**Hand-over note after the customer visit: round research robot for indoor courses**

The customer is a training company. It runs robotics courses at colleges, takes its robots there by van and repairs them itself. It wants a round mobile robot that students can program, load and bump into. It would take 60 a year. This is a middle-priced product: it must look finished, but not at any cost.

**What it must do**
- Carry 5 kg on top, and offer that load 12 V at 1 A, USB and wired network.
- Drive at 0.7 m/s on a level floor, and climb a 1 in 12 access ramp fully loaded.
- Turn on the spot in an 800 mm aisle.
- Run two hours on a charge, driving half the time.
- Measure distance by infrared all round, by ultrasound ahead and by laser, since lessons compare the three.
- Notice a push of 40 N from any side and stop.
- Have a latching stop button that cuts the drive while the computer runs on.

**Limits**
- 600 x 520 mm in plan, 420 mm high with its antenna, 15 kg empty.
- Dry indoor floors, heated rooms.
- A 250 N kick at a front corner, or a 250 N blow on the stop button, must not put it out of use.

**What must fit in it**
- The customer's laser scanners: body 50 mm square, 70 mm high, four M3 threads on a 40 mm square underneath, 240 degree view. The view must stay free with a load aboard.
- Their mini-ITX computers: 170 x 170 mm, 12 V.

**Service**
Battery, wheels and computer must be replaceable with ordinary hand tools.

**Our side**
We are a small sheet-metal and machining shop. Sixty a year won't pay for injection moulds, and two fitters do all the assembly.

The designer's answer:

**What the courses ask of it**

I size the drive at the limits: 15 kg empty and 5 kg of load. I take the 1 in 12 ramp as 5 degrees and add 0.5 m/s² of acceleration and 3 % rolling resistance. That needs 20 × (0.86 + 0.50 + 0.29) = 33 N at the floor. The other load cases are the 250 N kick, the 250 N blow and students' pushes.

**Turning between benches**

1. **Two driven wheels and one trailing castor.** Four driven wheels would scrub in every turn. A central axle with a castor at each end turns in less room, but it has four points on the floor, and an uneven floor lifts a driven wheel. So the axle lies 153 mm ahead of the body's middle and a 75 mm castor carries the tail. The round tail, 202 mm in radius, then sweeps 2 × (153 + 202) = 710 mm.

2. **150 mm tyres on 36 mm planetary gearmotors.** The ramp takes 33 N × 0.075 m / 2 = 1.2 N m a wheel, and the gearmotor is rated at 1.5. At 105 rpm the robot does 0.82 m/s. The current limit caps torque at 3 N m, and the coupling takes 4. The hub's 3 mm pin sees 3,000 / 8 = 375 N at each shear face, against 3.16 kN.

3. **The wheel runs on its own axle.** Hung on the gearhead's shaft, it would put its overhang into the gearhead. With at most two thirds of the weight in front, each wheel carries up to 65 N. That acts 17.5 mm outside the outer 608 bearing, with 13 mm between bearings, so the outer one sees 65 × 30.5 / 13 = 150 N. A sideways shove, held by 52 N of tyre grip, adds 52 × 75 / 13 = 300 N. Together that is a third of its static rating. An Oldham coupling takes up 0.5 mm between motor and axle, because their blocks are screwed separately into bent sheet.

4. **Both drives lie end to end in one folded trough**, 60 mm wide. It stiffens the base, and each drive slides in from its end.

**Feeling a touch from every side**

5. **One floating bumper.** Separate flaps leave gaps between them. A ring on rubber mounts can slew, and 4 degrees bring the guard into a tyre, since only 12.5 mm lies between them. So a carrier runs fore and aft under a cross slide, and the slide runs sideways over the base plate. Four ball bearings in its slots hold the bumper square. Four PTFE glides carry the weight.

6. **Three equal springs, four switches.** Each spring presses 0.73 N/mm × 16 mm = 11.7 N at rest. Two act fore and aft, one sideways. The switches trip after 2 mm. With about 4 N of friction that takes 30 N fore and aft, 17 N sideways and √(30² + 17²) = 34.5 N on the worst slant. Travel is 8 mm fore and aft and 7 mm sideways; rubber buffers on the corner posts meet the glides after 5.5 mm.

7. **Speed follows what the robot sees.** At 0.3 m/s the mass behind the bumper brings ½ × 16 × 0.3² = 0.7 J. The springs take 0.23 J over 8 mm; buffers and motor braking must take the rest. So the controller allows more than 0.3 m/s only straight ahead on a clear lane. Two infrared rangers under the axle trough look out below the guard, and their beams cross 256 mm ahead of it. Braking with 2 × 3 / 0.075 = 80 N stops 20 kg from 0.82 m/s in 84 mm, if the floor grips.

**Seeing past its own load**

8. **The scanner stands in front, the load behind it.** The raised load platform hides at most 55 degrees either side of straight back, and the scanner is blind for 60. The antenna stands 31 degrees off that line. The platform is at 349 mm and the scanner's top at 348, so a flat load that overhangs the scanner clears it by only 1 mm.

9. **Each kind of ranging has its own tier.** Sixteen infrared rangers, 22.5 degrees apart, look through a slotted ring. Three ultrasonic cans sit at the waist above.

**Carrying boards, computer and load**

10. **Flat decks on screwed posts.** A welded frame would need straightening and would bury the boards. Base plate, lower deck and upper deck are 3, 2 and 2 mm aluminium. The computer sits on a hatch over the power and motor boards.

11. **A 12.8 V, 10 Ah lithium iron phosphate battery**, low behind the axle. A lead block of the same size is far heavier and gives less at this current. The battery holds 128 Wh; with a sixth unused that is 107 Wh, or 3.6 h at 30 W. With 1 A for the load it is 107 / 42 = 2.5 h, where 7 Ah in the same case would give 75 / 42 = 1.8 h. The 0.7 A charger puts back the 8.3 Ah in 12 h, overnight. The stop button opens a relay that feeds only the motors, and a resistor across each motor then brakes it.

12. **Cables.** None crosses a turning joint. The bumper switches' leads arch with slack for the travel. The lid's leads let it rise 200 mm before it is unplugged. The load's sockets lie in a sunk bay, so that plugs 40 mm long end inside the guard.

**Making sixty a year without injection moulds**

- Aluminium chassis sheets: laser-cut and, where needed, folded or rolled, with pressed-in nuts. 5052 folds well. The cross slide is harder 6061, because bearings roll on its edges.
- Guard, drum and stays: stainless 304, laser-cut and bent or rolled. Guard and drum are each closed by one weld at the rear.
- Lid and waist: vacuum-formed ABS with 3 degrees of draft, then routed. The waist is two halves, since one piece would lock on its tool.
- Slotted ring: 3 mm ABS, cut flat and bent hot.
- Motor and bearing blocks: milled 6061, with both bearing seats bored in one set-up.
- Axles and hubs: turned steel. Glides: turned PTFE.
- Spring seats and scanner seat: milled acetal. Keys: printed resin. Port bay and terminal cover: printed nylon.
- Bought: gearmotors, couplings, wheels, castor, bearings, battery, sensors, switches and fasteners.

**Assembly and service**

1. Screw the base plate to the axle trough, slide in both drives and add the castor.
2. Build the bumper's carrier and slide on the bench, and set them on the base plate.
3. Fit boards, posts, buffers, body wall and lower deck, then rangers, slotted ring and computer hatch.
4. Add the upper deck with scanner and ultrasonic board, then the port bay.
5. Fit wheels, drum, stays and guard, in that order.
6. Plug in the lid and screw it down.
7. Put in the battery from below, then its tray, leads and terminal cover.

**Check against the note**

- Plan and height: met; 544 x 455 mm, under 390 mm with the antenna.
- Mass: met as drawn by estimate, 13 of 15 kg. Brakes, contact strips and stronger stays come on top; their weight has to be worked out, and 2 kg is left for it.
- Aisle: met, 710 mm.
- Speed and ramp: met, 0.82 m/s and 1.2 of 1.5 N m. Standing on the ramp is missed: there is no holding brake, so a stopped robot creeps. Each drive needs a spring-applied brake that grips whenever its motor is off and holds more than 20 × 0.86 × 0.075 / 2 = 0.65 N m at the wheel; its room in the trough and its current have to be worked out. The model below has none of the changes named in this list yet, and all of them hold up its release.
- 5 kg on top: the drive carries it; the lid's sag between its posts is to be tested.
- Supply and ports: met for USB, network and current, 1.5 A. The nominal 12 V comes unregulated from the battery, between 10.8 V at cut-off and 14.6 V on charge. The customer must say whether their loads take that; if not, the outlet needs a 12 V converter.
- Two hours: met by calculation, 2.5 h with a steady 1 A for the load. Two hours of that take 42 × 2 × 6 / 5 = 101 of the 128 Wh, so the brakes may add no more than 107 / 2 − 42 = 11 W on average.
- Three kinds of ranging: met, sixteen infrared all round, three ultrasonic ahead and the laser.
- Free scanner view: met with the load on the platform; an overhanging load is to be tested, since the lid may sag. If it sags by 1 mm, the platform must be formed higher, on longer posts.
- 40 N push: met on guard and drum by calculation, 34.5 N; off-centre pushes are to be tested. Missed above the drum: a push on slotted ring, waist or lid isn't felt. Contact strips round all three must stop the robot too, at under 40 N; their places between the sensors have to be worked out. Hard braking of an empty robot throws the 4 kg bumper with 80 / 13 × 4 = 25 N, close to the 30 N trip, so the braking limit has to be worked out again for the heavier bumper.
- Stop button: met; it latches until twisted, and its relay cuts only the motors.
- Kick: missed by calculation, and to be tested once the stays are changed. It is worst where the flat front ends, 271 − 33 = 238 mm out and 99 mm beyond the stay's foot. If the guard's corner hung from its stay alone, it would see 250 × 99 / 54 = 458 N/mm², and the stay's neck, 25 mm high and 3 mm thick, 250 × 107 / 38 = 704, both far above yield. The closed band must share the load, and I expect the first dent here. Each stay's foot must run on behind the guard to that bend, and stay and carrier arm must stand 250 × 0.107 = 27 N m; their sections, the weight they add to the bumper and the gap to the tyre have to be worked out.
- Blow on the stop button: the flanged rear panel sees about 46 N/mm² and yields at 160 or more; the lid round its screws and the button itself are to be tested.
- Service: met with hand tools, but a wheel comes off only after the guard's eight screws, and the computer only after the lid and the upper deck.
- Scanner and computer: both fit, the scanner in a 51 mm opening on its four M3 screws, the computer on mini-ITX holes with 12 V at 2.5 A.
- Dry, heated rooms: no seals needed; the warmth inside is to be tested.
- Cost: not costed; pieces and the fitters' hours have to be, before release.

design.py (build123d, millimetres) builds the pieces and their assembly, and ends with product, the parts list, where each made piece names the folder of its shop programs. Its other words: bodies: what moves as one, the first standing still; joins: how the copies of a body hold; joints: a tree, each at 0 in the pose drawn; stops: copies that meet at the end of a range; followers: pushed along until they touch; rolls: how it runs on the floor; springs: their two ends; cables: drawn only; order: each copy with the way it comes from, and how far; show: about six seconds of the product at work; along: threaded on before the wire is fixed; window: a spring in windows of both bodies; carries: the load of its use; yearly: how many are made in a year; spec: the ratings, loads, sizes and flows of such a product; drives: what moves each axis; tools: tool points with their payload. Part 1 of 5:

FILE: design.py
"""A round two-wheeled research robot. The front (display side) is -y; the origin is on the floor under the body's middle."""

import functools
import math

from build123d import *


# Wheels
AXLE_Y, TYRE_D, TRACK = -153, 150, 454
AXLE_Z = TYRE_D / 2
TYRE_W, RIM_D, RIM_BORE, RIM_W = 61, 108, 100, 54
KNOB, KNOB_H, KNOB_ROWS, TREAD_CROWN, TREAD_SEAM = 6, 3, 34, 80, 0.6
KNOBS_SOLID, KNOBS_BESIDE, KNOBS_BETWEEN, KNOBS_SHOULDER = 4, 15, (10, 20), 25  # across the tread, from its middle

# Levels
BASE_T, DECK_T = 3, 2
BASE_TOP = 112
BASE_Z = BASE_TOP - BASE_T
LOWER_POST, MIDDLE_POST, LID_POST, PLATEAU_POST = 70, 75, 50, 85
LOWER_Z = BASE_TOP + LOWER_POST
LOWER_TOP = LOWER_Z + DECK_T
UPPER_Z = LOWER_TOP + MIDDLE_POST
UPPER_TOP = UPPER_Z + DECK_T
BODY_R, DRAFT, REAR = 183, 3, 180

# Slotted ring
RING_H, RING_T = 35, 3
SLOTS, SLOT_W, SLOT_H, SLOT_Z = 16, 9, 19, 198

# Waisted sonar tier: two formed halves, flange to flange
TIER_SHEET, TIER_T, TIER_HANG = 2.5, 2.2, 12  # the sheet thins to the wall as it is formed
TIER_Z = LOWER_TOP + RING_H + 0.3
WAIST_Z = UPPER_Z - TIER_HANG - TIER_T
LOWER_TIER_H, UPPER_TIER_H = WAIST_Z - TIER_Z, UPPER_TOP - WAIST_Z
WAIST_R, WAIST_FRONT, FLANGE_R, TIER_EDGE = 160, 140, 143, 4
SCOOP_FRONT, SCOOP_SIDE, SCOOP_BLEND = 29, 65, 6  # degrees from the front to the scoops' ends; the rear mirrors the sides
SHOULDER_LOW, SHOULDER_HIGH = (7, 17), (5, 10)  # each half's skirt: its height in the scoops, and between them
SONAR_X, SONAR_Z, SONAR_FRONT, SONAR_D, SONAR_L, SONAR_NOTCH = 67.5, 243, -144, 16, 12, 20
SONAR_BOARD_W, SONAR_BOARD_H, SONAR_BOARD_DROP, SONAR_BOARD_Y = 154, 38, 6, SONAR_FRONT + SONAR_L

# Lid
LID_SHEET, LID_T = 4, 3
LID_Z = UPPER_TOP + 0.5
LID_TOP, PLATEAU_TOP = UPPER_TOP + LID_POST + LID_T, UPPER_TOP + PLATEAU_POST + LID_T
LID_EDGE, FACET_EDGE = 24, 10
PLATEAU_Y, PLATEAU_R, PLATEAU_FOOT, PLATEAU_EDGE, PLATEAU_COVE = 96, 110, 138, 24, 26
CREASE_Y, DESK_SLOPE = -109, 29
BACK_Y, BACK_SLOPE, BACK_DOWN = 156, 72, 30
LID_SCREWS = [(side * x, y) for x, y in ((93, -91), (149, 36), (93, 91)) for side in (-1, 1)]
PLATEAU_HOLES = [(-40, 85, 11), (-47, 92, 2), (47, 92, 4), (0, 9, 2)]  # x, y, diameter
PINHOLE_X, PINHOLE_V, PINHOLE_D = 113, 21, 2.5
DESK_DOWN = 32  # from the crease to the display's middle
WINDOW_W, WINDOW_H = 58, 39
KEY_LIFT = 0.4  # between a key's flange and the lid, so that no key is held down
KEY_H, KEY_D, KEY_PLAY, KEY_PITCH, KEY_X, KEY_OUTER_X, ARROW_L = 2.5, 11.2, 0.3, 13, 48.5, 73, 13
SCANNER_Y, SCANNER_W, SCANNER_BODY, SCANNER_H, SEAT_H = -73, 50, 41, 70, 17
ANTENNA_AT, ANTENNA_LEAN, KNUCKLE_Z, KNUCKLE_D, WHIP_L, WHIP_D = (120, 128), 14, 10, 9, 44, 6.4  # on the lid's shoulder, inside the guard at its full travel

# Port bay: the payload's supply and the computer's USB and network ports lie so deep that plugs 40 long end inside the guard at its full travel
BAY_W, BAY_H, BAY_CORNER, BAY_T, BAY_Y, BAY_BACK_T, BAY_GAP = 92, 32, 4, 1.6, 138, 3, 0.5
BAY_SCREW_X, BAY_SCREW_Y, BAY_EAR_W, BAY_NOTCH_V, BAY_NOTCH_DEPTH = 53, 145, 14, -26.5, 12
PORT_X, PORT_D, PORT_L, PORT_PLAY = 29, 22, 30, 0.2

# Bumper: polished drum, stays and guard
DRUM_R, DRUM_T, DRUM_Z, DRUM_H = 195, 0.8, 114, 79
DRUM_NOTCH = 6  # at the rear, for a key to reach the ring's screws
ARM_AT, ARM_HOLES_Z = 45, (139, 168)
GUARD_T, GUARD_Z = 2, 48
GUARD_NOSE_R, GUARD_NOSE, GUARD_FRONT, GUARD_SIDE, GUARD_CORNER_Y, GUARD_SWEEP = 214, 21, -252, 271, -66, 30
GUARD_GAP = 5  # the tail follows the drum on spacers
GUARD_BENDS = (35, 34, 33, 36, 38)  # from the nose to the tail
GUARD_HOLE_X, GUARD_HOLE_Y, GUARD_HOLES_Z = 132, -221, (75, 114)
GUARD_TOPS, GUARD_FALL, GUARD_RISE = (163, 122, 187), (60, 188), (362, 530)  # heights at nose, wheel and tail; where they change, along the band from the nose
GUARD_DIP = (80, 140)  # the tail falls to the wheels' height between its spacers; along the band from the seam
STAY_T, STAY_X, STAY_END, STAY_THROAT = 3, 131, 7, 6
STAY_JOG_Y = -200

# Axle housing
HOUSING_W, HOUSING_T, HOUSING_Z, HOUSING_X, HOUSING_GAP = 60, 2, 45, 204, 0.8
MOTOR_SCREW_X, MOTOR_SCREW_Z, COVER_SCREW_Y, BEARING_SCREW_X, BEARING_SCREWS_Z = 156, 92, -164, 199, (57, 103)
HOUSING_STEP_X, HOUSING_LUG_X, HOUSING_LUG_W, HOUSING_LUG_Y = 138, 55, 60, -112
HOUSING_WINDOW = (110, 32, 10)  # in its floor, to reach the motors' plugs
# Two rangers under the housing look out below the guard. Their beams cross 256 ahead of it, and between there and 1000 they sweep the robot's whole lane
LOW_RANGER_AT, LOW_RANGER_AIM, LOW_RANGER_SIZE, LOW_RANGER_HOLES, LOW_RANGER_BUSH, LOW_RANGER_BUSH_H = (125, -166), 20, (24, 14, 7), 34, 10, 4

# Drive, from the motor outward
BLOCK_W, BLOCK_LOW, BLOCK_HIGH, BLOCK_CORNER = HOUSING_W - 2 * HOUSING_T - 0.3, HOUSING_Z + HOUSING_T + 0.5 - AXLE_Z, BASE_Z - AXLE_Z, 4
MOTOR_BLOCK_T, RECESS_D, RECESS_H = 10, 36, 4  # the motor's screws lie sunk behind the coupling
MOTOR_X = MOTOR_SCREW_X - MOTOR_BLOCK_T / 2
COUPLING_X, COUPLING_D, COUPLING_L, COUPLING_HUB, TENON_W, TENON_H = MOTOR_X + MOTOR_BLOCK_T, 25, 28, 10, 6, 3.5  # Oldham: it takes up what the two blocks stand out of line
SET_SCREW, SET_SCREW_L = 5, 8
BEARING_BORE, BEARING_RING, BEARING_D, BEARING_W, BEARING_GAP = 8, 12.5, 22, 7, 6  # 608-2RS
BEARING_BLOCK_X, BEARING_BLOCK_L, NOSE_D, SHOULDER_D, SHOULDER_T = 191, 26, 32, 18.5, 2
BEARINGS_X = (BEARING_BLOCK_X + SHOULDER_T, BEARING_BLOCK_X + SHOULDER_T + BEARING_W + BEARING_GAP)
COLLAR_X, COLLAR_D, COLLAR_L = BEARINGS_X[1] + BEARING_W, 11.5, 6
AXLE_FROM, AXLE_TO, AXLE_END_D, AXLE_FLAT, AXLE_FLAT_L = 180, 238, 7.97, 3, 9
HUB_X, HUB_AF, HUB_HEX_L, HUB_THREAD, HUB_L, HUB_PIN = COLLAR_X + COLLAR_L, 17, 12, 12, 26, 6  # the 17 mm hexagon of large model-car wheels, M12 x 1
RIM_WEB = 5
TAP_DEPTH, TAP_DRILLED, EDGE_BREAK = 8, 10.5, 0.3

# Chassis
CORNERS = [(-93, -91), (93, -91), (-93, 91), (93, 91)]
COLUMNS, REAR_POST, POST_AF = [*CORNERS, (0, -112)], (0, 130), {3: 5.5, 4: 7}  # the rear post starts at the lower deck
WALL_R, WALL_T, WALL_TAB, WALL_TAB_H = BODY_R - RING_T - 0.2, 1, 5, 14  # tabs in degrees
WALL_TABS = [22.5 + 45 * k for k in range(8)]
WALL_VENTS, WALL_VENT_Z = [(45, 16), (90, 22), (135, 16)], 150  # degrees from the front, and across
RING_SCREWS, RING_SCREW_Z = WALL_TABS[2:6], LOWER_TOP + 6
HATCH_T, HATCH_SIZE, HATCHWAY = 1.5, (172, 206, 10), (132, 176, 10)  # it carries the computer, over the power and motor boards
UPPER_R, SONAR_TAB_X, SONAR_TAB_W, SONAR_SCREW_Z = 162, 34, 12, 235
BATTERY_L, BATTERY_W, BATTERY_H, BATTERY_Y, PAD_T = 151, 94, 65, -49, 6  # the standard case of a 7 Ah lead block, on its side
BATTERY_Z, BATTERY_TAB_X, BATTERY_TABS = BASE_Z - 2 * PAD_T / 3 - BATTERY_H, -62, 44  # the pad is squeezed by a third
TRAY_T, TRAY_W, TRAY_LIP_W, TRAY_LIP_H, TRAY_SCREW_X, TRAY_SCREWS_Y = 2, 58, 100, 18, 89, (-54, -29)
CASTOR_Y, CASTOR_BOLT = 122, 8
FUSE_AT, FUSE_EAR, EAR_T = (-28, 32), 13, 2.5  # beside the battery's plus tab
SHROUD_AT, SHROUD_SIZE, SHROUD_T, SHROUD_CORNER, SHROUD_EAR = (-44, 23), (96, 42, 67), 2, 6, 8  # the terminal cover shuts in tabs, fuse and both leads, 10 short of the castor's sweep
GROMMET_HOLE, BASE_GROMMETS = 20, [(0, -137), (-76, 30)]
LOWER_GROMMETS, UPPER_GROMMETS = [(-40, 118), (112, -60)], [(0, -12), (-55, -85), (0, 92)]
VENT_AT, VENT = (-16, 40), (60, 60, 16)  # in the upper deck, over the processor's heat sink
HAND_HOLES, HAND_HOLE = [(-98, -5), (98, -5)], (64, 110, 16)  # in the upper deck, over the computer's ports and the lid's socket
LID_SOCKET_AT, LID_SOCKET, LID_PLUG, LID_PITCH = (108, 39), (16, 12, 24), (13.2, 9.6, 19.6), 4.2  # Mini-Fit, six ways

# Bumper float. The carrier runs fore and aft under the cross slide, and that runs sideways over the base plate.
TRAVEL, SIDE_TRAVEL = 8, 7  # what the gaps inside the drum and beside the tyres leave; on a slant, buffers and gates end it at 9
CARRIER_T, CARRIER_IN, CARRIER_OUT, ARM_W, CARRIER_BEND = 3, 151, 168, 18, 4
ARM_ROOT, ARM_FLARE = 54, (156, 185)  # each arm widens toward the ring, between these radii
GLIDE_D, GLIDE_H, GLIDE_NECK, GLIDE_BORE, GLIDE_L, GLIDE_PRESS = 44, 7, 40, 34, 11, 0.1  # a ring round each corner column
BUFFER_D, BUFFER_T, BUFFER_GRIP = 23, 8, 0.2  # on the column; the glide meets it after 5.5 mm
CARRIER_Z = BASE_TOP + GLIDE_H
CARRIER_TOP = CARRIER_Z + CARRIER_T
GATE, GATE_TOP = 18, CARRIER_TOP + 0.4  # degrees across; the gates' upper edges hold the arms down
NUT_ROOM = 13  # a hole in the wall behind each arm's lower nut
ARMS = [ARM_AT, -ARM_AT, 180 - ARM_AT, ARM_AT - 180]
SLIDE_T, SLIDE_IN, SLIDE_PLAY, SLIDE_RIM = 3, 153, 0.3, 8
ROLLER_BORE, ROLLER_RING, ROLLER_D, ROLLER_W, ROLLER_Z = 6, 10.2, 19, 6, CARRIER_TOP + 5  # 626-2Z
BASE_ROLLERS, CARRIER_ROLLERS = [(-116, -44), (116, -44)], [(62, -128), (62, 128)]  # they keep the bumper from slewing into the tyres
# Each spring lies in a window of the slide, between two seats. It presses 11.7 N at rest, so the bumper stays put up to 23 N fore and aft, and 12 N sideways.
SPRING_D, SPRING_WIRE, SPRING_L, SPRING_FREE, SPRING_COILS = 11, 1, 32, 48, 12
CAGE_X, CAGE_Y = 150, 118  # two pairs of seats on the carrier, one on the base plate
SEAT_L, SEAT_W, SEAT_T, SEAT_CORNER_R, POCKET_W, POCKET_R = 78, 24, 6, 3, 15.4, 2.2
PEG_D, PEG_X, PEG_H = 10, 32, (SLIDE_T + SLIDE_PLAY) / 2  # the pegs meet in slots of the slide, and end its travel
SPRING_Z = CARRIER_TOP + SEAT_T + PEG_H
SLIDE_Z = SPRING_Z - SLIDE_T / 2
CAM_FLOOR, CAM_RISE, CAM_REST, SWITCH_PRESET = 7.3, 1.6, 6, 3  # a notch in each seat's edge: a switch trips after 2 mm, and rides on beside it
SWITCH_SET, SWITCH_SLOT, STRAP_SIZE, SWITCH_PAD = 1.5, 2.3, (16, 6, 2), (60, 38)  # each switch is set from above, so far either way

# Boards. Sockets are given in each board's own plane.
PCB_T, PCB_HOLE = 1.6, 3.2
XH_PITCH, VH_PITCH, XT_PITCH, PLUG_H = 2.5, 3.96, 5, 7  # keyed sockets, a kind or size for each job: JST XH, PH and VH, Molex KK, XT30
BOARD_L, BOARD_W, BOARD_INSET, BOARD_POST, DECK_POST, HATCH_POST = 110, 92, 5, 10, 12, 8
MOTOR_BOARD_Y, POWER_BOARD_Y, BOARD_Z, DECK_BOARD_Z = -54, 42, BASE_Z + BOARD_POST, LOWER_Z + DECK_POST
COMPUTER_Z = LOWER_TOP + HATCH_T + HATCH_POST
POWER_SOCKETS = {"battery": (-36, 38), "switch": (-20, 38), "panel": (8, 39), "payload": (22.5, 39), "computer": (34, 38),
                 "motors": (-32, -38), "scanner": (0, -39), "logic": (18, -39), "fan": (35, -39)}
MOTOR_SOCKETS = {"left motor": (-38, -39), "left encoder": (-22, -39), "left ranger": (-8, -39), "right ranger": (4, -39), "right motor": (18, -39), "right encoder": (34, -39),
                 "motors": (-32, 38), "logic": (18, 38), "bus": (35, 38), "serial": (49, 28),
                 "bumper 1": (-49, 3), "bumper 2": (49, 3), "bumper 3": (49, 15), "bumper 4": (-49, 15)}
RANGER_IN, RANGER_OUT, RANGER_SPAN, RANGER_R, RANGER_SCREW_R, RANGER_SOCKET_R, RANGER_SOCKET_AT = 146, 177, 88, 170, 169, 154, 29
SLOT_PITCH = 360 / SLOTS
RANGERS_AT = [(k - 1.5) * SLOT_PITCH for k in range(4)]
SONAR_SOCKET_X = 50
KEYPAD_L, KEYPAD_W, KEYPAD_SOCKET, BOSS_X, BOSS_V, BOSS_D, BOSS_H, BOSS_HOLE = 164, 54, (-73, 14), 62, 14, 8, 9, 2.3
DISPLAY_L, DISPLAY_W = 68, 48
ITX, ITX_HOLES = 170, [(-78.65, 74.84), (78.83, 51.98), (-78.65, -80.1), (78.83, -80.1)]  # mini-ITX holes C, F, H and J, with the port edge toward +y
COMPUTER = Location((0, 0, COMPUTER_Z), (0, 0, 90))  # the port edge faces the left hand hole
COMPUTER_HEADERS = {"supply": (74, 30), "serial": (-58, -68), "scanner": (-12, 7), "radio": (-12, -7)}
COMPUTER_PORTS, PORT_SIZE = (-47, -19, 9, 37), (22, 22, 27)
FAN_AT, RADIO_AT, RADIO_HOLES = (117, 0), (42, 22), 44
SCANNER_HOLES, SCANNER_SOCKETS = 40, {"data": (-10, 12), "supply": (10, 12)}  # on its back
PANEL_L, PANEL_W, PANEL_T, PANEL_WINDOW, PANEL_SCREW_X, PANEL_SCREW_V = 112, 44, 2, (88, 32, 5), 50, 11
PANEL_FLANGE_H = 10
TRUNK_CLIP, KEYPAD_CLIP = Vector(0, 72, PLATEAU_TOP - LID_T), Vector(-105, -20, LID_TOP - LID_T)
STOP_X, MAIN_X, CHARGE_X = -27, 6, 33

DESK = Plane((0, CREASE_Y, LID_TOP), (1, 0, 0), (0, -math.sin(math.radians(DESK_SLOPE)), math.cos(math.radians(DESK_SLOPE))))
DESK = DESK.shift_origin(DESK.from_local_coords((0, -DESK_DOWN, 0)))
BACK = Plane((0, BACK_Y, PLATEAU_TOP), (-1, 0, 0), (0, math.sin(math.radians(BACK_SLOPE)), math.cos(math.radians(BACK_SLOPE))))
BACK = BACK.shift_origin(BACK.from_local_coords((0, -BACK_DOWN, 0)))
UP, DOWN = (Align.CENTER, Align.CENTER, Align.MIN), (Align.CENTER, Align.CENTER, Align.MAX)


def around(radius, angle, z=0):
    """A point at that many degrees from the front, toward +x."""
    return Vector(radius * math.sin(math.radians(angle)), -radius * math.cos(math.radians(angle)), z)


def radial(radius, angle, z=0):
    """The plane there that faces outward, with its y upright."""
    return Plane(around(radius, angle, z), around(1, angle + 90), around(1, angle))


def both(*points):
    """Each point, and its mirror image on the left."""
    return [(side * p[0], *p[1:]) for p in points for side in (-1, 1)]


def bent_line(corners, radii, aside=0.0):
    """The edges of a line through corners, each rounded by its radius, and shifted aside to its left."""
    corners = [Vector(p) for p in corners]
    ways = [(b - a).normalized() for a, b in zip(corners, corners[1:])]
    lefts = [Vector(-way.Y, way.X) * aside for way in ways]
    edges, last = [], corners[0] + lefts[0]
    for k, radius in enumerate(radii):
        reach = radius * math.tan(math.radians(ways[k].get_angle(ways[k + 1])) / 2)
        start, end = corners[k + 1] - ways[k] * reach + lefts[k], corners[k + 1] + ways[k + 1] * reach + lefts[k + 1]
        edges += [Edge.make_line(last, start)] if (start - last).length > 1e-4 else []
        edges.append(Edge.make_tangent_arc(start, ways[k], end))
        last = end
    return edges + ([Edge.make_line(last, corners[-1] + lefts[-1])] if (corners[-1] + lefts[-1] - last).length > 1e-4 else [])


def bent_section(corners, thickness, radii=None):
    """Bent sheet, seen along its bends: corners and radii are those of its middle; the usual inside radius is one thickness."""
    left, right = (bent_line(corners, radii or [1.5 * thickness] * (len(corners) - 2), side * thickness / 2) for side in (1, -1))
    return Face(Wire([*left, *right, Edge.make_line(left[0] @ 0, right[0] @ 0), Edge.make_line(left[-1] @ 1, right[-1] @ 1)]))


def sector(inner, outer, angle, across):
    """A piece of a ring, so many degrees across, about that angle from the front."""
    return bent_section([around((inner + outer) / 2 / math.cos(math.radians(across / 2 * (1 - abs(k)))), angle + k * across / 2) for k in (-1, 0, 1)], outer - inner, [(inner + outer) / 2])


def tapped_hole():
    """A blind M3 hole that enters at the origin and runs down."""
    with BuildPart() as hole:
        Cylinder(3 / 2, TAP_DEPTH, align=DOWN)
        Cylinder(2.5 / 2, TAP_DRILLED, align=DOWN)
    return hole.part


def facing(point, way):
    """The place at a point whose z runs that way."""
    return Plane(point, z_dir=way).location


def flat(points):
    return [(p.X, p.Y) for p in points]


# Hole patterns that two pieces share
CLINCH_HOLE = {3: 4.2, 4: 5.4}
CLINCH_EDGE = 7  # from the middle of an M4 clinch nut to an edge
CLEAR, PITCH = {3: 3.4, 4: 4.5, 8: 9}, {3: 0.5, 4: 0.7}
COVER_SINK, LID_SINK, ANTENNA_HOLE = 6.8, 9, 6.5  # ISO 10642 M3 and M4; a 1/4-36 stud
TIER_SCREWS = flat(around(150, angle) for angle in (-135, -50, 50, 135))
HOUSING_SCREWS = both((HOUSING_LUG_X, HOUSING_LUG_Y))
TRAY_SCREWS = both(*[(TRAY_SCREW_X, y) for y in TRAY_SCREWS_Y])
BOARD_HOLES = both(*[(BOARD_L / 2 - BOARD_INSET, side * (BOARD_W / 2 - BOARD_INSET)) for side in (-1, 1)])
BOARD_POSTS = [(x, y + middle) for middle in (MOTOR_BOARD_Y, POWER_BOARD_Y) for x, y in BOARD_HOLES]
RANGER_HOLES = flat(around(RANGER_SCREW_R, side * SLOT_PITCH) for side in (-1, 1))
RANGER_BOARDS = [Location((0, 0, DECK_BOARD_Z), (0, 0, SLOT_PITCH / 2 + 90 * k)) for k in range(4)]
RANGER_POSTS = flat((board * Pos(hole)).position for board in RANGER_BOARDS for hole in RANGER_HOLES)
RADIO_POSTS = [(RADIO_AT[0], RADIO_AT[1] + side * RADIO_HOLES / 2) for side in (-1, 1)]
HATCH_SCREWS = both((60, -96), (60, 96))
COMPUTER_SCREWS = flat((COMPUTER * Pos(hole)).position for hole in ITX_HOLES)
BAY_SCREWS = both((BAY_SCREW_X, BAY_SCREW_Y))
SHROUD_SCREWS = [(SHROUD_AT[0] + side * (SHROUD_SIZE[0] / 2 + SHROUD_EAR), SHROUD_AT[1]) for side in (-1, 1)]
LOW_RANGERS = [Location((x, y, HOUSING_Z), (0, 0, -math.copysign(LOW_RANGER_AIM, x))) for x, y in both(LOW_RANGER_AT)]
LOW_RANGER_SCREWS = flat((ranger * Pos(hole)).position for ranger in LOW_RANGERS for hole in both((LOW_RANGER_HOLES / 2, 0)))
SCANNER_SCREWS = both(*[(SCANNER_HOLES / 2, SCANNER_Y + side * SCANNER_HOLES / 2) for side in (-1, 1)])
BOSSES = both((BOSS_X, -BOSS_V), (BOSS_X, BOSS_V))
PANEL_SCREWS = both((PANEL_SCREW_X, -PANEL_SCREW_V), (PANEL_SCREW_X, PANEL_SCREW_V))
QUARTERS = [(x, y) for x in (-1, 1) for y in (-1, 1)]
CAGES = [Location((-CAGE_X, 0, SPRING_Z), (0, 0, -90)), Location((CAGE_X, 0, SPRING_Z), (0, 0, 90)), Location((0, CAGE_Y, SPRING_Z))]  # x runs along the spring, y toward the switches
PEGS = both((PEG_X, 0))
CARRIER_SEAT_HOLES, BASE_SEAT_HOLES = (flat((cage * Pos(peg)).position for cage in cages for peg in PEGS) for cages in (CAGES[:2], CAGES[2:]))
BAY = radial(BAY_Y, REAR, LID_Z + BAY_H / 2)
OUTLET, *PORTS = (BAY.location * Pos(x, 0) for x in (0, PORT_X, -PORT_X))


# Catalogue units
PLANETARY_GEAR_MOTOR_D = 36  # gearbox diameter
PLANETARY_GEAR_MOTOR_MOTOR = 35.8  # motor diameter
PLANETARY_GEAR_MOTOR_GEAR = 39.5  # gearbox length, longer with each stage
PLANETARY_GEAR_MOTOR_CAN = 57  # motor length behind it
PLANETARY_GEAR_MOTOR_ENC = 14  # encoder's length behind the motor, without its plug
PLANETARY_GEAR_MOTOR_SHAFT = 8  # shaft diameter
PLANETARY_GEAR_MOTOR_FLAT = 7  # shaft thickness at the flat
PLANETARY_GEAR_MOTOR_CUT = 15  # length of the flat
PLANETARY_GEAR_MOTOR_E = 20  # shaft length from the front face
PLANETARY_GEAR_MOTOR_BOSS = 22  # centring boss diameter
PLANETARY_GEAR_MOTOR_BH = 2.5  # centring boss height
PLANETARY_GEAR_MOTOR_PCD = 28  # bolt circle
PLANETARY_GEAR_MOTOR_N = 4  # tapped holes
PLANETARY_GEAR_MOTOR_MS = 3  # thread of the holes
PLANETARY_GEAR_MOTOR_DEEP = 7  # depth of the holes
PLANETARY_GEAR_MOTOR_TABS = 24  # between the motor's two solder tabs
PLANETARY_GEAR_MOTOR_TAB = (0.5, 2.8, 5)  # tab: thickness, width, length behind the encoder
PLANETARY_GEAR_MOTOR_PLUG = 7  # the encoder's plug, off the axis

SWIVEL_CASTOR_PLATE_D = 75  # wheel diameter
SWIVEL_CASTOR_PLATE_W = 25  # tread width
SWIVEL_CASTOR_PLATE_H = 100  # total height, floor to plate top
SWIVEL_CASTOR_PLATE_PL = 77  # plate length
SWIVEL_CASTOR_PLATE_PW = 67  # plate width
SWIVEL_CASTOR_PLATE_PT = 2.5  # plate thickness
SWIVEL_CASTOR_PLATE_HX = 61.5  # bolt holes apart, along the plate's length
SWIVEL_CASTOR_PLATE_HY = 51.5  # bolt holes apart, along its width
SWIVEL_CASTOR_PLATE_HOLE = 8.2  # bolt hole
SWIVEL_CASTOR_PLATE_OFF = 30  # axle behind the swivel axis
SWIVEL_CASTOR_PLATE_HUB = 32  # hub length, between the fork's legs
SWIVEL_CASTOR_PLATE_AXLE = 8  # axle bolt
SWIVEL_CASTOR_PLATE_T = 2.5  # fork sheet thickness
SWIVEL_CASTOR_PLATE_RACE = 50  # diameter of the swivel bearing
SWIVEL_CASTOR_PLATE_RH = 9  # height of the swivel bearing

EMERGENCY_STOP_D = 16  # threaded body in the hole
EMERGENCY_STOP_COLLAR = 20  # collar diameter
EMERGENCY_STOP_COLLAR_H = 5  # collar height
EMERGENCY_STOP_HEAD = 30  # mushroom head diameter
EMERGENCY_STOP_HEAD_H = 14  # head height
EMERGENCY_STOP_RISE = 27  # head's top above the panel, without a key
EMERGENCY_STOP_TRAVEL = 4  # travel to the latch
EMERGENCY_STOP_KEY_D = 0  # lock barrel in the head, 0 for twist release
EMERGENCY_STOP_PANEL = 2  # panel thickness that it is drawn for
EMERGENCY_STOP_MAX_PANEL = 3.5  # thickest panel
EMERGENCY_STOP_NUT = 20  # fixing ring diameter
EMERGENCY_STOP_NUT_H = 4  # fixing ring height
EMERGENCY_STOP_DEEP = 28  # depth behind the panel's front, without solder tabs
EMERGENCY_STOP_BLOCK_W = 8.8  # width of one contact block
EMERGENCY_STOP_BLOCK_L = 17.8  # length of the contact blocks
EMERGENCY_STOP_BLOCKS = 2  # contact blocks side by side
EMERGENCY_STOP_SCREW = 0  # head of a terminal screw, turned from behind (0: solder tabs)
EMERGENCY_STOP_TERM_W = 2.8  # solder tab's width (0: screw terminals)
EMERGENCY_STOP_TERM_T = 0.5  # solder tab's thickness
EMERGENCY_STOP_TERM_L = 6  # solder tab's length

ROUND_ROCKER_SWITCH_HOLE = 23  # hole in the panel
ROUND_ROCKER_SWITCH_BEZEL = 26  # bezel's diameter
ROUND_ROCKER_SWITCH_LIP = 2.2  # bezel's height above the panel
ROUND_ROCKER_SWITCH_PANEL_MIN = 0.8  # thinnest panel
ROUND_ROCKER_SWITCH_PANEL_MAX = 2.5  # thickest panel
ROUND_ROCKER_SWITCH_DEPTH = 17  # body behind the panel's front, without terminals
ROUND_ROCKER_SWITCH_BALL = 19.2  # rocker's diameter
ROUND_ROCKER_SWITCH_TIP = 10  # rocker's tilt to either side
ROUND_ROCKER_SWITCH_TABS = [(0, -3.5), (0, 3.5)]  # terminals' places
ROUND_ROCKER_SWITCH_TAB = 6.3  # terminals' width
ROUND_ROCKER_SWITCH_TAB_T = 0.8  # terminals' thickness
ROUND_ROCKER_SWITCH_TAB_L = 8  # terminals' length

DC_PANEL_SOCKET_PIN = 2.0  # centre pin
DC_PANEL_SOCKET_OUTLET_PIN = 2.45  # the outlet's: the charger's plug won't go on
DC_PANEL_SOCKET_HOLE = 12.2  # panel hole
DC_PANEL_SOCKET_MOUTH = 6.3  # opening for the plug
DC_PANEL_SOCKET_FLANGE = 13.8  # flange diameter
DC_PANEL_SOCKET_FLANGE_H = 2  # flange height
DC_PANEL_SOCKET_NECK = 12  # major diameter of the neck's thread
DC_PANEL_SOCKET_FLATS = 11  # across the neck's two flats
DC_PANEL_SOCKET_LEN = 14  # neck length behind the panel's front
DC_PANEL_SOCKET_DEEP = 10  # depth that the plug enters
DC_PANEL_SOCKET_PANEL = 2  # panel thickness as drawn
DC_PANEL_SOCKET_NUT = 14  # nut, across flats
DC_PANEL_SOCKET_NUT_H = 4.3  # nut height
DC_PANEL_SOCKET_TAGS = [[0, 0], [0, -4], [0, 4]]  # solder tags, as [x, y]: centre pin, sleeve, switch
DC_PANEL_SOCKET_TAG = [2.2, 0.4, 4.5]  # tag: width, thickness, length

TACT_SWITCH_W = 6  # body, both ways
TACT_SWITCH_H = 7  # height of the button's top over the board
TACT_SWITCH_HB = 3.5  # height of the body over the board
TACT_SWITCH_BUTTON = 3.5  # button diameter
TACT_SWITCH_RIM = 7  # height of the button's round part; below H if a square head for a cap stands on it
TACT_SWITCH_SQ = 0.0  # side of the square head, 0 if none
TACT_SWITCH_PX = 8  # terminals apart along x, middle of hole or pad
TACT_SWITCH_PY = 4.5  # terminals apart along y
TACT_SWITCH_LEG = 0.7  # terminal width
TACT_SWITCH_PIN = 0  # terminal length below the board's top, 0 for surface mount
TACT_SWITCH_SPAN = 9  # width over the terminals

SUB_MICROSWITCH_LEVER_HX = -8.6  # lever's hinge along x
SUB_MICROSWITCH_LEVER_HY = 7.6  # lever's hinge above the mounting holes
SUB_MICROSWITCH_LEVER_REACH = 16  # lever's length from its hinge
SUB_MICROSWITCH_LEVER_LIFT = 12.5  # lever's slope at rest
SUB_MICROSWITCH_LEVER_WIDE = 3.6  # lever width
SUB_MICROSWITCH_LEVER_ROLLER = 4.8  # roller diameter, 0 for a plain lever
SUB_MICROSWITCH_LEVER_RISE = 3.4  # roller's axis above the lever
SUB_MICROSWITCH_LEVER_L = 19.8  # case length
SUB_MICROSWITCH_LEVER_H = 10.2  # case height
SUB_MICROSWITCH_LEVER_T = 6.4  # case thickness
SUB_MICROSWITCH_LEVER_BELOW = 2.9  # mounting holes above the case's foot
SUB_MICROSWITCH_LEVER_PITCH = 9.5  # between the mounting holes
SUB_MICROSWITCH_LEVER_HOLE = 2.35  # mounting hole
SUB_MICROSWITCH_LEVER_PX = -2.5  # plunger from the middle, along x
SUB_MICROSWITCH_LEVER_PD = 2  # plunger diameter
SUB_MICROSWITCH_LEVER_TX = [-8, 0.8, 8]  # terminals along x
SUB_MICROSWITCH_LEVER_TERM_W = 3.2  # terminal width
SUB_MICROSWITCH_LEVER_TERM_L = 6.4  # terminal length
SUB_MICROSWITCH_LEVER_TERM_T = 0.5  # terminal thickness
SUB_MICROSWITCH_LEVER_EYE = 1.6  # hole in the terminal, 0 for none

FAN_S = 50  # side of the square frame
FAN_T = 10  # depth of the frame
FAN_P = 40  # pitch of the four screw holes
FAN_HOLE = 4.3  # screw hole
FAN_FL = 5  # thickness of each of the two flanges
FAN_BORE = 47.2  # air duct's inner diameter
FAN_HUB = 25  # rotor hub's diameter
FAN_BLADES = 7  # blades
FAN_ARMS = 3  # struts that hold the motor
FAN_ARM = 2  # depth of the struts
FAN_WIRE = 1.2  # lead's outer diameter

EXTERNAL_CIRCLIP_T = 0.8  # ring thickness
EXTERNAL_CIRCLIP_LUG = 3.2  # height of the lugs, across the ring
EXTERNAL_CIRCLIP_B = 1.5  # ring's width opposite the gap
EXTERNAL_CIRCLIP_HOLE = 1.2  # plier holes
EXTERNAL_CIRCLIP_WIDE = 2.4  # width of a lug, along the ring
EXTERNAL_CIRCLIP_GROOVE = 7.6  # groove diameter
EXTERNAL_CIRCLIP_GAP = 1.8  # gap between the lugs, fitted

INTERNAL_CIRCLIP_T = 1  # ring thickness
INTERNAL_CIRCLIP_LUG = 4.2  # height of the lugs, across the ring
INTERNAL_CIRCLIP_B = 2.5  # ring's width opposite the gap
INTERNAL_CIRCLIP_HOLE = 2  # plier holes
INTERNAL_CIRCLIP_GROOVE = 23  # groove diameter
INTERNAL_CIRCLIP_GAP = 5.1  # gap between the lugs, fitted

SPRING_PIN_D = 3  # nominal diameter: that of the drilled hole
SPRING_PIN_L = 16  # length
SPRING_PIN_WALL = 0.6  # wall thickness
SPRING_PIN_CHAMFER = 0.6  # length of the tapered ends
SPRING_PIN_SLOT = 0.36  # slot width, fitted


# ---------------------------------------------------------------- Covers


@functools.cache
def lid_form(inset=0.0):
    """The lid as a solid; with an inset, the room inside it."""
    taper, height = math.tan(math.radians(DRAFT)), PLATEAU_TOP + 5 - LID_Z
    slant = math.atan2(PLATEAU_TOP - LID_TOP, PLATEAU_FOOT - PLATEAU_R)
    shift, foot = inset * math.tan(slant / 2), BODY_R - inset / math.cos(math.radians(DRAFT))
    with BuildPart() as form:
        with Locations(Location((0, 0, LID_Z), (0, 0, -90))):
            Cone(foot, foot - taper * height, height, align=UP)
        with BuildSketch(Plane((0, PLATEAU_Y, 0), (0, 1, 0), (1, 0, 0))) as top:
            with BuildLine():
                Polyline((0, LID_Z - 1), (0, PLATEAU_TOP - inset), (PLATEAU_R - shift, PLATEAU_TOP - inset), (PLATEAU_FOOT - shift, LID_TOP - inset), (2 * BODY_R, LID_TOP - inset), (2 * BODY_R, LID_Z - 1), close=True)
            make_face()
            fillet(top.vertices().sort_by_distance((PLATEAU_R, PLATEAU_TOP))[0], PLATEAU_EDGE - inset)
            fillet(top.vertices().sort_by_distance((PLATEAU_FOOT, LID_TOP))[0], PLATEAU_COVE + inset)
        revolve(axis=Axis((0, PLATEAU_Y, 0), (0, 0, 1)), mode=Mode.INTERSECT)
        skirt = form.faces().sort_by(Axis.Z)[1]
        fillet([e for e in skirt.edges() if e.bounding_box().min.Z > LID_Z + 1], LID_EDGE - inset)
        for facet in (DESK, BACK):
            split(bisect_by=facet.offset(-inset), keep=Keep.BOTTOM)
            fillet(form.faces().filter_by(facet)[0].edges(), FACET_EDGE - inset)
    return form.part


KEYS = [(-KEY_OUTER_X, 0), (-KEY_X, KEY_PITCH), (-KEY_X, 0), (-KEY_X, -KEY_PITCH), (KEY_OUTER_X, 0), (KEY_X, 0), (KEY_X, KEY_PITCH), (KEY_X, -KEY_PITCH)]
ARROW_FOOT = KEY_D / 2 + 2 * KEY_PLAY  # from the square key's middle to an arrow key


def arrow_outline():
    """A key that points to +y, about its switch."""
    foot = ARROW_FOOT - KEY_PITCH
    with BuildSketch() as arrow:
        with BuildLine():
            for side in (-1, 1):
                TangentArc((side * KEY_D / 2, foot), (0, foot + ARROW_L + 1.5), tangent=(0, 1))
            Line((-KEY_D / 2, foot), (KEY_D / 2, foot))
        make_face()
        fillet(arrow.vertices().sort_by(Axis.Y)[-1], 2)
    return arrow.sketch


def desk_openings():
    """Display window and key holes, in the plane of the sloping desk."""
    with BuildSketch() as rocker:
        Rectangle(KEY_D, 2 * ARROW_FOOT)
        for turn in (0, 180):
            add(arrow_outline().moved(Rot(0, 0, turn) * Pos(0, KEY_PITCH)))
        offset(amount=KEY_PLAY)
    with BuildSketch() as openings:
        RectangleRounded(WINDOW_W, WINDOW_H, 1.6)
        with Locations(*KEYS[:5]):
            Circle(KEY_D / 2 + KEY_PLAY)
        with Locations(KEYS[5]):
            add(rocker.sketch)
    return openings.sketch


def scanner_window():
    with BuildSketch(mode=Mode.PRIVATE) as window:
        with Locations((0, SCANNER_Y)):
            RectangleRounded(SCANNER_W + 1, SCANNER_W + 1, 2.5)
    return window.sketch


def bay_notch():
    """In the plane of the back; it runs out at the rim, so that the lid lifts off the port bay."""
    with BuildSketch(mode=Mode.PRIVATE) as notch:
        with Locations((0, BAY_NOTCH_V)):
            RectangleRounded(BAY_W + 2 * BAY_GAP, BAY_H + 3 * BAY_CORNER, BAY_CORNER + BAY_GAP, align=(Align.CENTER, Align.MAX))
    return notch.sketch


SHOULDER, SHOULDER_NORMAL = lid_form().find_intersection_points(Axis((*ANTENNA_AT, PLATEAU_TOP), (0, 0, -1)))[0]
WHIP_WAY = Vector(0, 0, 1).rotate(Axis.Y, -ANTENNA_LEAN)
ANTENNA = Plane(SHOULDER, WHIP_WAY.cross(SHOULDER_NORMAL), SHOULDER_NORMAL).location


def make_lid():
    with BuildPart() as lid:
        add(lid_form())
        add(lid_form(LID_T), mode=Mode.SUBTRACT)
        extrude(DESK.offset(1) * desk_openings(), amount=-LID_T - 2, mode=Mode.SUBTRACT)
        with Locations(DESK.offset(1)), Locations(*both((PINHOLE_X, PINHOLE_V))):
            Cylinder(PINHOLE_D / 2, LID_T + 3, align=DOWN, mode=Mode.SUBTRACT)
        with BuildSketch(Plane.XY.offset(LID_TOP - 2 * LID_T)):
            add(scanner_window())
            for x, y, d in PLATEAU_HOLES:
                with Locations((x, y)):
                    Circle(d / 2)
        extrude(amount=PLATEAU_TOP - LID_TOP + 3 * LID_T, mode=Mode.SUBTRACT)
        with Locations(*[(x, y, lid_height(y)) for x, y in LID_SCREWS]):
            CounterSinkHole(CLEAR[4] / 2, LID_SINK / 2, depth=2 * LID_T, counter_sink_angle=90)
        with BuildSketch(BACK.offset(1)):  # for the rear panel
            RectangleRounded(*PANEL_WINDOW)
            with Locations(*PANEL_SCREWS):
                Circle(CLEAR[3] / 2)
        extrude(amount=-LID_T - 2, mode=Mode.SUBTRACT)
        extrude(BACK.offset(1) * bay_notch(), amount=-BAY_NOTCH_DEPTH - 1, mode=Mode.SUBTRACT)
        with Locations(ANTENNA):
            Cylinder(ANTENNA_HOLE / 2, 3 * LID_T, mode=Mode.SUBTRACT)
    return lid.part


def lid_height(y):
    """The lid's top at one of its screws."""
    return PLATEAU_TOP if y > PLATEAU_Y - 10 else LID_TOP


def blend(value, edge, width):
    """0 well below the edge, 1 well above it, and an S between."""
    t = min(max((value - edge) / width + 0.5, 0), 1)
    return t * t * (3 - 2 * t)


def tier_corners(angle, height, skirts):
    """A tier half's outside at that angle, as (radius, height): foot, shoulder, cove, waist and the flange's inner end."""
    off = abs(angle)
    high = blend(off, SCOOP_FRONT, SCOOP_BLEND) - blend(off, SCOOP_SIDE, SCOOP_BLEND) + blend(off, 180 - SCOOP_SIDE, SCOOP_BLEND)
    skirt = skirts[0] + (skirts[1] - skirts[0]) * high
    chord = WAIST_FRONT / max(math.cos(math.radians(off)), 0.1)
    waist = (chord**-60 + WAIST_R**-60) ** (-1 / 60)
    rim = BODY_R - skirt * math.tan(math.radians(DRAFT))
    cove = skirt + 0.1 * (height - skirt)
    return [Vector(p) for p in ((BODY_R, 0), (rim, skirt), (waist + 4 + 0.1 * (height - cove), cove), (waist, height), (FLANGE_R - 20, height))]


TIER_ANGLES = range(0, 181, 2)


def tier_sides(angle, height, skirts):
    """The edges of the wall's outside and inside there: the corners rounded, and the inside one wall behind the outside."""
    outer, before, after = (tier_corners(angle + step, height, skirts) for step in (0, -0.5, 0.5))
    walls = []
    for k, (a, b) in enumerate(zip(outer, outer[1:])):
        inward = Vector(0, 0, 1).cross(b - a).normalized()
        sideways = (after[k] + after[k + 1] - before[k] - before[k + 1]).dot(inward) / 2 / math.radians(a.X)
        walls.append(Axis(a + inward * TIER_T * math.hypot(1, sideways), b - a))
    inner = [Vector(BODY_R - TIER_T, 0), *(a.intersect(b) for a, b in zip(walls, walls[1:])), Vector(FLANGE_R - 20, height - TIER_T)]
    step = (outer[3] - outer[2]).length
    reaches, sides, plane = (TIER_EDGE, 0.6 * step, min(0.35 * step, TIER_EDGE)), [], Plane((0, 0, 0), around(1, angle), around(1, angle - 90))
    for corners in (outer, inner):
        edges, last = [], corners[0]
        for k, reach in enumerate(reaches, 1):
            way_in, way_out = (corners[k] - corners[k - 1]).normalized(), (corners[k + 1] - corners[k]).normalized()
            reach += (corners[k] - outer[k]).dot(way_in)
            start, end = corners[k] - way_in * reach, corners[k] + way_out * reach
            edges += [Edge.make_line(last, start), Edge.make_bezier(start, corners[k], end)]
            last = end
        sides.append([plane * edge for edge in (*edges, Edge.make_line(last, corners[-1]))])
    return sides


def tier_section(angle, height, skirts):
    outer, inner = tier_sides(angle, height, skirts)
    return Wire([*outer, *inner, Edge.make_line(outer[0] @ 0, inner[0] @ 0), Edge.make_line(outer[-1] @ 1, inner[-1] @ 1)])


@functools.cache
def tier_shell(height, skirts):
    """A tier half as it comes off the tool, standing on z = 0."""
    with BuildPart() as shell:
        add(Solid.make_loft([tier_section(angle, height, skirts) for angle in TIER_ANGLES]))
        mirror(about=Plane.YZ)
    return shell.part


def tier_opening():
    """What is routed out of the flanges: the way for posts and boards, and a notch for each sonar."""
    with BuildSketch() as opening:
        Circle(FLANGE_R)
        with Locations((0, SONAR_BOARD_Y - 2.5)):
            Rectangle(2 * BODY_R, BODY_R, align=(Align.CENTER, Align.MAX), mode=Mode.SUBTRACT)
            RectangleRounded(SONAR_BOARD_W + 4, 40, 3.5, align=(Align.CENTER, Align.MIN))
        with Locations(*[(x, SONAR_FRONT - 6) for x in (-SONAR_X, 0, SONAR_X)]):
            SlotOverall(2 * SONAR_NOTCH, SONAR_NOTCH, rotation=90, align=(Align.MIN, Align.CENTER))
    return opening.sketch


def make_tier_half(height, skirts):
    with BuildPart() as half:
        add(tier_shell(height, skirts))
        extrude(Pos(0, 0, -1) * tier_opening(), amount=height + 2, mode=Mode.SUBTRACT)
        with Locations(*[(x, y, height + 1) for x, y in TIER_SCREWS]):
            Cylinder(CLEAR[3] / 2, TIER_T + 2, align=DOWN, mode=Mode.SUBTRACT)
    return half.part


def make_lower_tier():
    return make_tier_half(LOWER_TIER_H, SHOULDER_LOW)


def make_upper_tier():
    return make_tier_half(UPPER_TIER_H, SHOULDER_HIGH)


RING_SEAM = REAR - SLOT_PITCH / 2


def slot_outline():
    with BuildSketch(mode=Mode.PRIVATE) as slot:
        Rectangle(SLOT_W, SLOT_H - SLOT_W / 2, align=(Align.CENTER, Align.MIN))
        with Locations((0, SLOT_H - SLOT_W / 2)):
            Circle(SLOT_W / 2)
    return slot.sketch


def make_slotted_ring():
    with BuildPart() as ring:
        with Locations(Rot(0, 0, RING_SEAM - 90)):
            Cylinder(BODY_R, RING_H, align=UP)
            Cylinder(BODY_R - RING_T, RING_H, align=UP, mode=Mode.SUBTRACT)
        with BuildSketch(*[radial(BODY_R + 1, k * SLOT_PITCH, SLOT_Z - LOWER_TOP) for k in range(SLOTS)]):
            add(slot_outline())
        extrude(amount=-RING_T - 2, mode=Mode.SUBTRACT)
        with Locations(*[radial(BODY_R, angle, RING_SCREW_Z - LOWER_TOP) for angle in RING_SCREWS]):
            Cylinder(CLEAR[3] / 2, 3 * RING_T, mode=Mode.SUBTRACT)
    return ring.part


KEY_FOOT = LID_T + BOSS_H - TACT_SWITCH_H  # from the desk's face down to the switch's button


def make_key(outline, flange):
    with BuildPart() as key:
        extrude(Pos(0, 0, -KEY_FOOT) * outline, amount=KEY_FOOT + KEY_H, dir=(0, 0, 1))
        fillet(key.edges().group_by(Axis.Z)[-1], 1.4)
        extrude(Pos(0, 0, -KEY_FOOT) * flange, amount=KEY_FOOT - LID_T - KEY_LIFT, dir=(0, 0, 1))  # trapped under the lid
    return key.part


def make_round_key():
    return make_key(Circle(KEY_D / 2), Circle(KEY_PITCH / 2 - 0.1))


def make_square_key():
    return make_key(RectangleRounded(KEY_D, KEY_D, 1.5), RectangleRounded(KEY_D + 3, KEY_D, 1))


def make_arrow_key():
    with BuildSketch() as arrow:
        add(arrow_outline())
        fillet(arrow.vertices().group_by(Axis.Y)[0], 1.5)
    return make_key(arrow.sketch, Pos(0, 0.3) * RectangleRounded(KEY_D + 3, ARROW_L + 1, 1))


def make_keypad_boss():
    with BuildPart() as boss:
        Cylinder(BOSS_D / 2, BOSS_H, align=UP)
        Hole(BOSS_HOLE / 2)
    return boss.part


def make_rear_panel():
    """A channel: its flanges take a blow on the stop button."""
    edge = PANEL_W / 2 - PANEL_T / 2
    with BuildPart() as panel:
        extrude(Plane.YZ * bent_section([(-edge, -PANEL_FLANGE_H), (-edge, -PANEL_T / 2), (edge, -PANEL_T / 2), (edge, -PANEL_FLANGE_H)], PANEL_T), amount=PANEL_L / 2, both=True)
        fillet(panel.edges().filter_by(Axis.Y).group_by(Axis.Z)[0], 3)
        for x, d in ((STOP_X, 16.2), (MAIN_X, 23), (CHARGE_X, DC_PANEL_SOCKET_HOLE)):
            with Locations((x, 0)):
                Hole(d / 2)
        with Locations(*PANEL_SCREWS):
            Hole(CLINCH_HOLE[3] / 2)
    return panel.part


def make_port_bay():
    """Its foot stands on the upper deck; its mouth lies flush in the lid's notch, and clears the tier as the lid does."""
    with BuildPart() as bay:
        with BuildSketch(BAY.offset(-BAY_BACK_T)):
            RectangleRounded(BAY_W, BAY_H, BAY_CORNER)
        extrude(amount=BODY_R - BAY_Y + BAY_BACK_T)
        add(lid_form(), mode=Mode.INTERSECT)
        with BuildSketch(Plane.XY.offset(UPPER_TOP)):
            with Locations((0, BAY_SCREW_Y)):
                SlotCenterToCenter(2 * BAY_SCREW_X, BAY_EAR_W)
            add(holes(CLEAR[3], BAY_SCREWS), mode=Mode.SUBTRACT)
        extrude(amount=BAY_CORNER)
        with BuildSketch(BAY):
            RectangleRounded(BAY_W - 2 * BAY_T, BAY_H - 2 * BAY_T, BAY_CORNER - BAY_T)
        extrude(amount=BODY_R - BAY_Y, mode=Mode.SUBTRACT)
        with Locations(*PORTS):
            Hole((PORT_D + PORT_PLAY) / 2, 2 * BAY_BACK_T)
        with Locations(OUTLET):
            Hole(DC_PANEL_SOCKET_HOLE / 2, 2 * BAY_BACK_T)
    return bay.part

# ---------------------------------------------------------------- Bumper

TAIL_R = DRUM_R + GUARD_GAP + GUARD_T / 2
CHEEK = Plane((GUARD_HOLE_X, GUARD_HOLE_Y, 0), (1, -1, 0), (-1, -1, 0))  # the guard's outer face where the right stay meets it
CHEEK_LEFT = Plane((-GUARD_HOLE_X, GUARD_HOLE_Y, 0), (1, 1, 0), (1, -1, 0))
TAIL_HOLES = [radial(TAIL_R + GUARD_T / 2, angle, z).location for angle in ARMS[2:] for z in ARM_HOLES_Z]
STAY_HOLES = [radial(DRUM_R + STAY_T, angle, z).location for angle in ARMS[:2] for z in ARM_HOLES_Z]
CHEEK_HOLES = [facing(cheek.origin + Vector(0, 0, z), cheek.z_dir) for cheek in (CHEEK, CHEEK_LEFT) for z in GUARD_HOLES_Z]


def meet(point, way, other, other_way):
    """Where two lines in the plan cross."""
    return Axis(point, way).intersect(Axis(other, other_way))


def guard_plan():
    """Corners and radii of the guard's middle line, from the tail's seam round the right side and the nose, and back."""
    cheek = CHEEK.offset(-GUARD_T / 2).origin
    right = [meet(around(GUARD_NOSE_R, GUARD_NOSE), around(1, GUARD_NOSE + 90), cheek, CHEEK.x_dir), meet(cheek, CHEEK.x_dir, (0, GUARD_FRONT, 0), (1, 0, 0)),
             Vector(GUARD_SIDE, GUARD_FRONT), Vector(GUARD_SIDE, GUARD_CORNER_Y), Vector(TAIL_R, GUARD_CORNER_Y + (GUARD_SIDE - TAIL_R) * math.tan(math.radians(GUARD_SWEEP))),
             Vector(TAIL_R, TAIL_R), Vector(0, TAIL_R)]
    nose, radii = Vector(0, -GUARD_NOSE_R / math.cos(math.radians(GUARD_NOSE))), [*GUARD_BENDS, TAIL_R]
    return [*right[::-1], nose, *[Vector(-p.X, p.Y) for p in right]], [*radii[::-1], GUARD_NOSE_R, *radii]


GUARD_HALF = sum(edge.length for edge in bent_line(*guard_plan())) / 2  # along the band, from the nose to the seam
GUARD_STEPS = (GUARD_FALL, GUARD_RISE, (GUARD_HALF - GUARD_DIP[1], GUARD_HALF - GUARD_DIP[0]))


def guard_top(run):
    """The height of the guard's top edge, so far along the band from the nose."""
    nose, wheel, tail = GUARD_TOPS
    fall, rise, dip = (blend(abs(run), (a + b) / 2, b - a) for a, b in GUARD_STEPS)
    return nose + (wheel - nose) * fall + (tail - wheel) * (rise - dip)


def make_guard():
    corners, radii = guard_plan()
    with BuildPart() as guard:
        run = -GUARD_HALF
        for edge in bent_line(corners, radii):  # flat by flat and bend by bend
            count = max(8, round(edge.length / 6))
            steps = [k / count for k in range(count + 1)]
            tops = [guard_top(run + t * edge.length) for t in steps]
            sections = [Plane(edge @ t, Vector(0, 0, 1).cross(edge % t), edge % t) * Pos(0, GUARD_Z) * Face.make_rect(GUARD_T, top - GUARD_Z).moved(Pos(0, (top - GUARD_Z) / 2)) for t, top in zip(steps, tops)]
            if max(tops) - min(tops) < 0.01:
                sweep(sections[0], path=edge)
            else:
                loft(sections)
            run += edge.length
        with Locations(*CHEEK_HOLES):
            CounterSinkHole(CLEAR[3] / 2, COVER_SINK / 2, depth=2 * GUARD_T, counter_sink_angle=90)
        with Locations(*TAIL_HOLES):
            Cylinder(CLEAR[3] / 2, 4 * GUARD_T, mode=Mode.SUBTRACT)
    return guard.part


def make_drum():
    with BuildPart() as drum:
        with Locations(Location((0, 0, DRUM_Z), (0, 0, REAR - 90))):  # the welded seam lies at the rear
            Cylinder(DRUM_R, DRUM_H, align=UP)
            Cylinder(DRUM_R - DRUM_T, DRUM_H, align=UP, mode=Mode.SUBTRACT)
        with Locations(*[radial(DRUM_R, angle, z) for angle in ARMS for z in ARM_HOLES_Z]):
            Cylinder(CLEAR[3] / 2, 4 * DRUM_T, mode=Mode.SUBTRACT)
        with BuildSketch(*[radial(DRUM_R, angle, RING_SCREW_Z + DRUM_NOTCH / 2) for angle in RING_SCREWS]):
            SlotCenterToCenter(DRUM_NOTCH, DRUM_NOTCH, rotation=90)
        extrude(amount=2 * DRUM_T, both=True, mode=Mode.SUBTRACT)
    return drum.part


@functools.cache
def make_right_stay():
    hole, along, foot = around(DRUM_R + STAY_T / 2, ARM_AT), around(1, ARM_AT + 90), CHEEK.offset(-GUARD_T - STAY_T / 2).origin
    knee, jog = meet(hole, along, (STAY_X, 0, 0), (0, 1, 0)), Vector(STAY_X, STAY_JOG_Y)
    heel = meet(jog, CHEEK.z_dir, foot, CHEEK.x_dir)
    top, under, low, foot_top = ARM_HOLES_Z[1] + STAY_END, ARM_HOLES_Z[0] - STAY_END + 1, GUARD_HOLES_Z[0] - STAY_END, GUARD_HOLES_Z[1] + STAY_END
    clear_y, clear_z = AXLE_Y - HOUSING_W / 2 - TRAVEL - 1, BASE_TOP + 3
    with BuildPart() as stay:
        extrude(Pos(0, 0, low) * bent_section([hole + along * (STAY_END - 1), knee, jog, heel, foot + CHEEK.x_dir * STAY_END], STAY_T), amount=top - low, dir=(0, 0, 1))
        with BuildSketch(Plane.YZ.offset(STAY_X)):
            Polygon((knee.Y - 2, top), (jog.Y + 2, under + 1), (GUARD_FRONT, under + 1), (GUARD_FRONT, top), align=None)
            Polygon((0, under), (knee.Y - 2, under), (clear_y, clear_z), (clear_y, low), (0, low), align=None)  # over the axle housing
        extrude(amount=STAY_X / 2, both=True, mode=Mode.SUBTRACT)
        with BuildSketch(Plane(jog, CHEEK.z_dir, CHEEK.z_dir.cross(Vector(0, 0, 1)))):  # down behind the guard
            Polygon((2, under + 1), ((heel - jog).length - 4, foot_top), (30, foot_top), (30, under + 1), align=None)
        extrude(amount=40, both=True, mode=Mode.SUBTRACT)
        fillet(stay.edges().filter_by(Axis((0, 0, 0), around(1, ARM_AT))).sort_by(Axis.Y)[-2:], 3)
        fillet(stay.edges().filter_by(Axis.X).sort_by_distance((STAY_X, clear_y, clear_z))[0], STAY_THROAT)
        with Locations(*STAY_HOLES[:2]):
            CounterSinkHole(CLEAR[3] / 2, COVER_SINK / 2, depth=2 * STAY_T, counter_sink_angle=90)
        with Locations(*CHEEK_HOLES[:2]):
            Cylinder(CLEAR[3] / 2, 4 * STAY_T, mode=Mode.SUBTRACT)
    return stay.part


def make_left_stay():
    with BuildPart() as stay:
        add(make_right_stay())
        mirror(about=Plane.YZ, mode=Mode.REPLACE)
    return stay.part


ARM_R = math.sqrt((DRUM_R - DRUM_T) ** 2 - (ARM_W / 2) ** 2)  # the upright's edges touch the drum
LUG_D = 24  # under the rollers and the seats' screws


def tongue(width, reach):
    """A lug that stands in from a ring: x runs outward, and its round end lies so far inside the origin."""
    with BuildSketch(mode=Mode.PRIVATE) as lug:
        with Locations((-reach, 0)):
            SlotOverall(CARRIER_OUT, width, align=(Align.MIN, Align.CENTER))
    return lug.sketch


def make_carrier():
    with BuildPart() as carrier:
        with BuildSketch(Plane.XY.offset(CARRIER_Z)) as plan:
            Circle(CARRIER_OUT)
            Circle(CARRIER_IN, mode=Mode.SUBTRACT)
            for points, d in ((CORNERS, GLIDE_NECK + 4 * CARRIER_T), (CARRIER_ROLLERS + CARRIER_SEAT_HOLES, LUG_D)):
                with Locations(*[Location(at, math.degrees(math.atan2(at[1], at[0]))) for at in points]):
                    add(tongue(d, d / 2))
            Circle(CARRIER_OUT, mode=Mode.INTERSECT)
            with Locations(*[Rot(0, 0, angle) for angle in ARMS]):
                Polygon((-ARM_ROOT / 2, -ARM_FLARE[0]), (-ARM_W / 2, -ARM_FLARE[1]), (ARM_W / 2, -ARM_FLARE[1]), (ARM_ROOT / 2, -ARM_FLARE[0]), align=None)
        extrude(amount=CARRIER_T)
        upright, middle, top = ARM_R - CARRIER_T / 2, CARRIER_Z + CARRIER_T / 2, ARM_HOLES_Z[1] + 8
        for angle in ARMS:
            arm = bent_section([(CARRIER_OUT, middle), (upright, middle), (upright, top)], CARRIER_T, [CARRIER_BEND + CARRIER_T / 2])
            extrude(Plane((0, 0, 0), around(1, angle), around(1, angle - 90)) * arm, amount=ARM_W / 2, both=True)
        with Locations(*[radial(upright, angle, z) for angle in ARMS for z in ARM_HOLES_Z]):
            Cylinder(CLINCH_HOLE[3] / 2, 2 * CARRIER_T, mode=Mode.SUBTRACT)
        with BuildSketch(Plane.XY.offset(CARRIER_Z)):
            add(holes(GLIDE_NECK, CORNERS))
            add(holes(ROLLER_BORE, CARRIER_ROLLERS))
            add(holes(CLINCH_HOLE[4], CARRIER_SEAT_HOLES))
        extrude(amount=CARRIER_T, mode=Mode.SUBTRACT)
    return carrier.part


def make_glide():
    """Its foot slides on the base plate, and its bore meets the buffer."""
    with BuildPart() as glide:
        Cylinder(GLIDE_D / 2, GLIDE_H, align=UP)
        Cylinder((GLIDE_NECK + GLIDE_PRESS) / 2, GLIDE_L, align=UP)
        chamfer(glide.edges().group_by(Axis.Z)[-1], LEAD_IN)
        Hole(GLIDE_BORE / 2)
    return glide.part
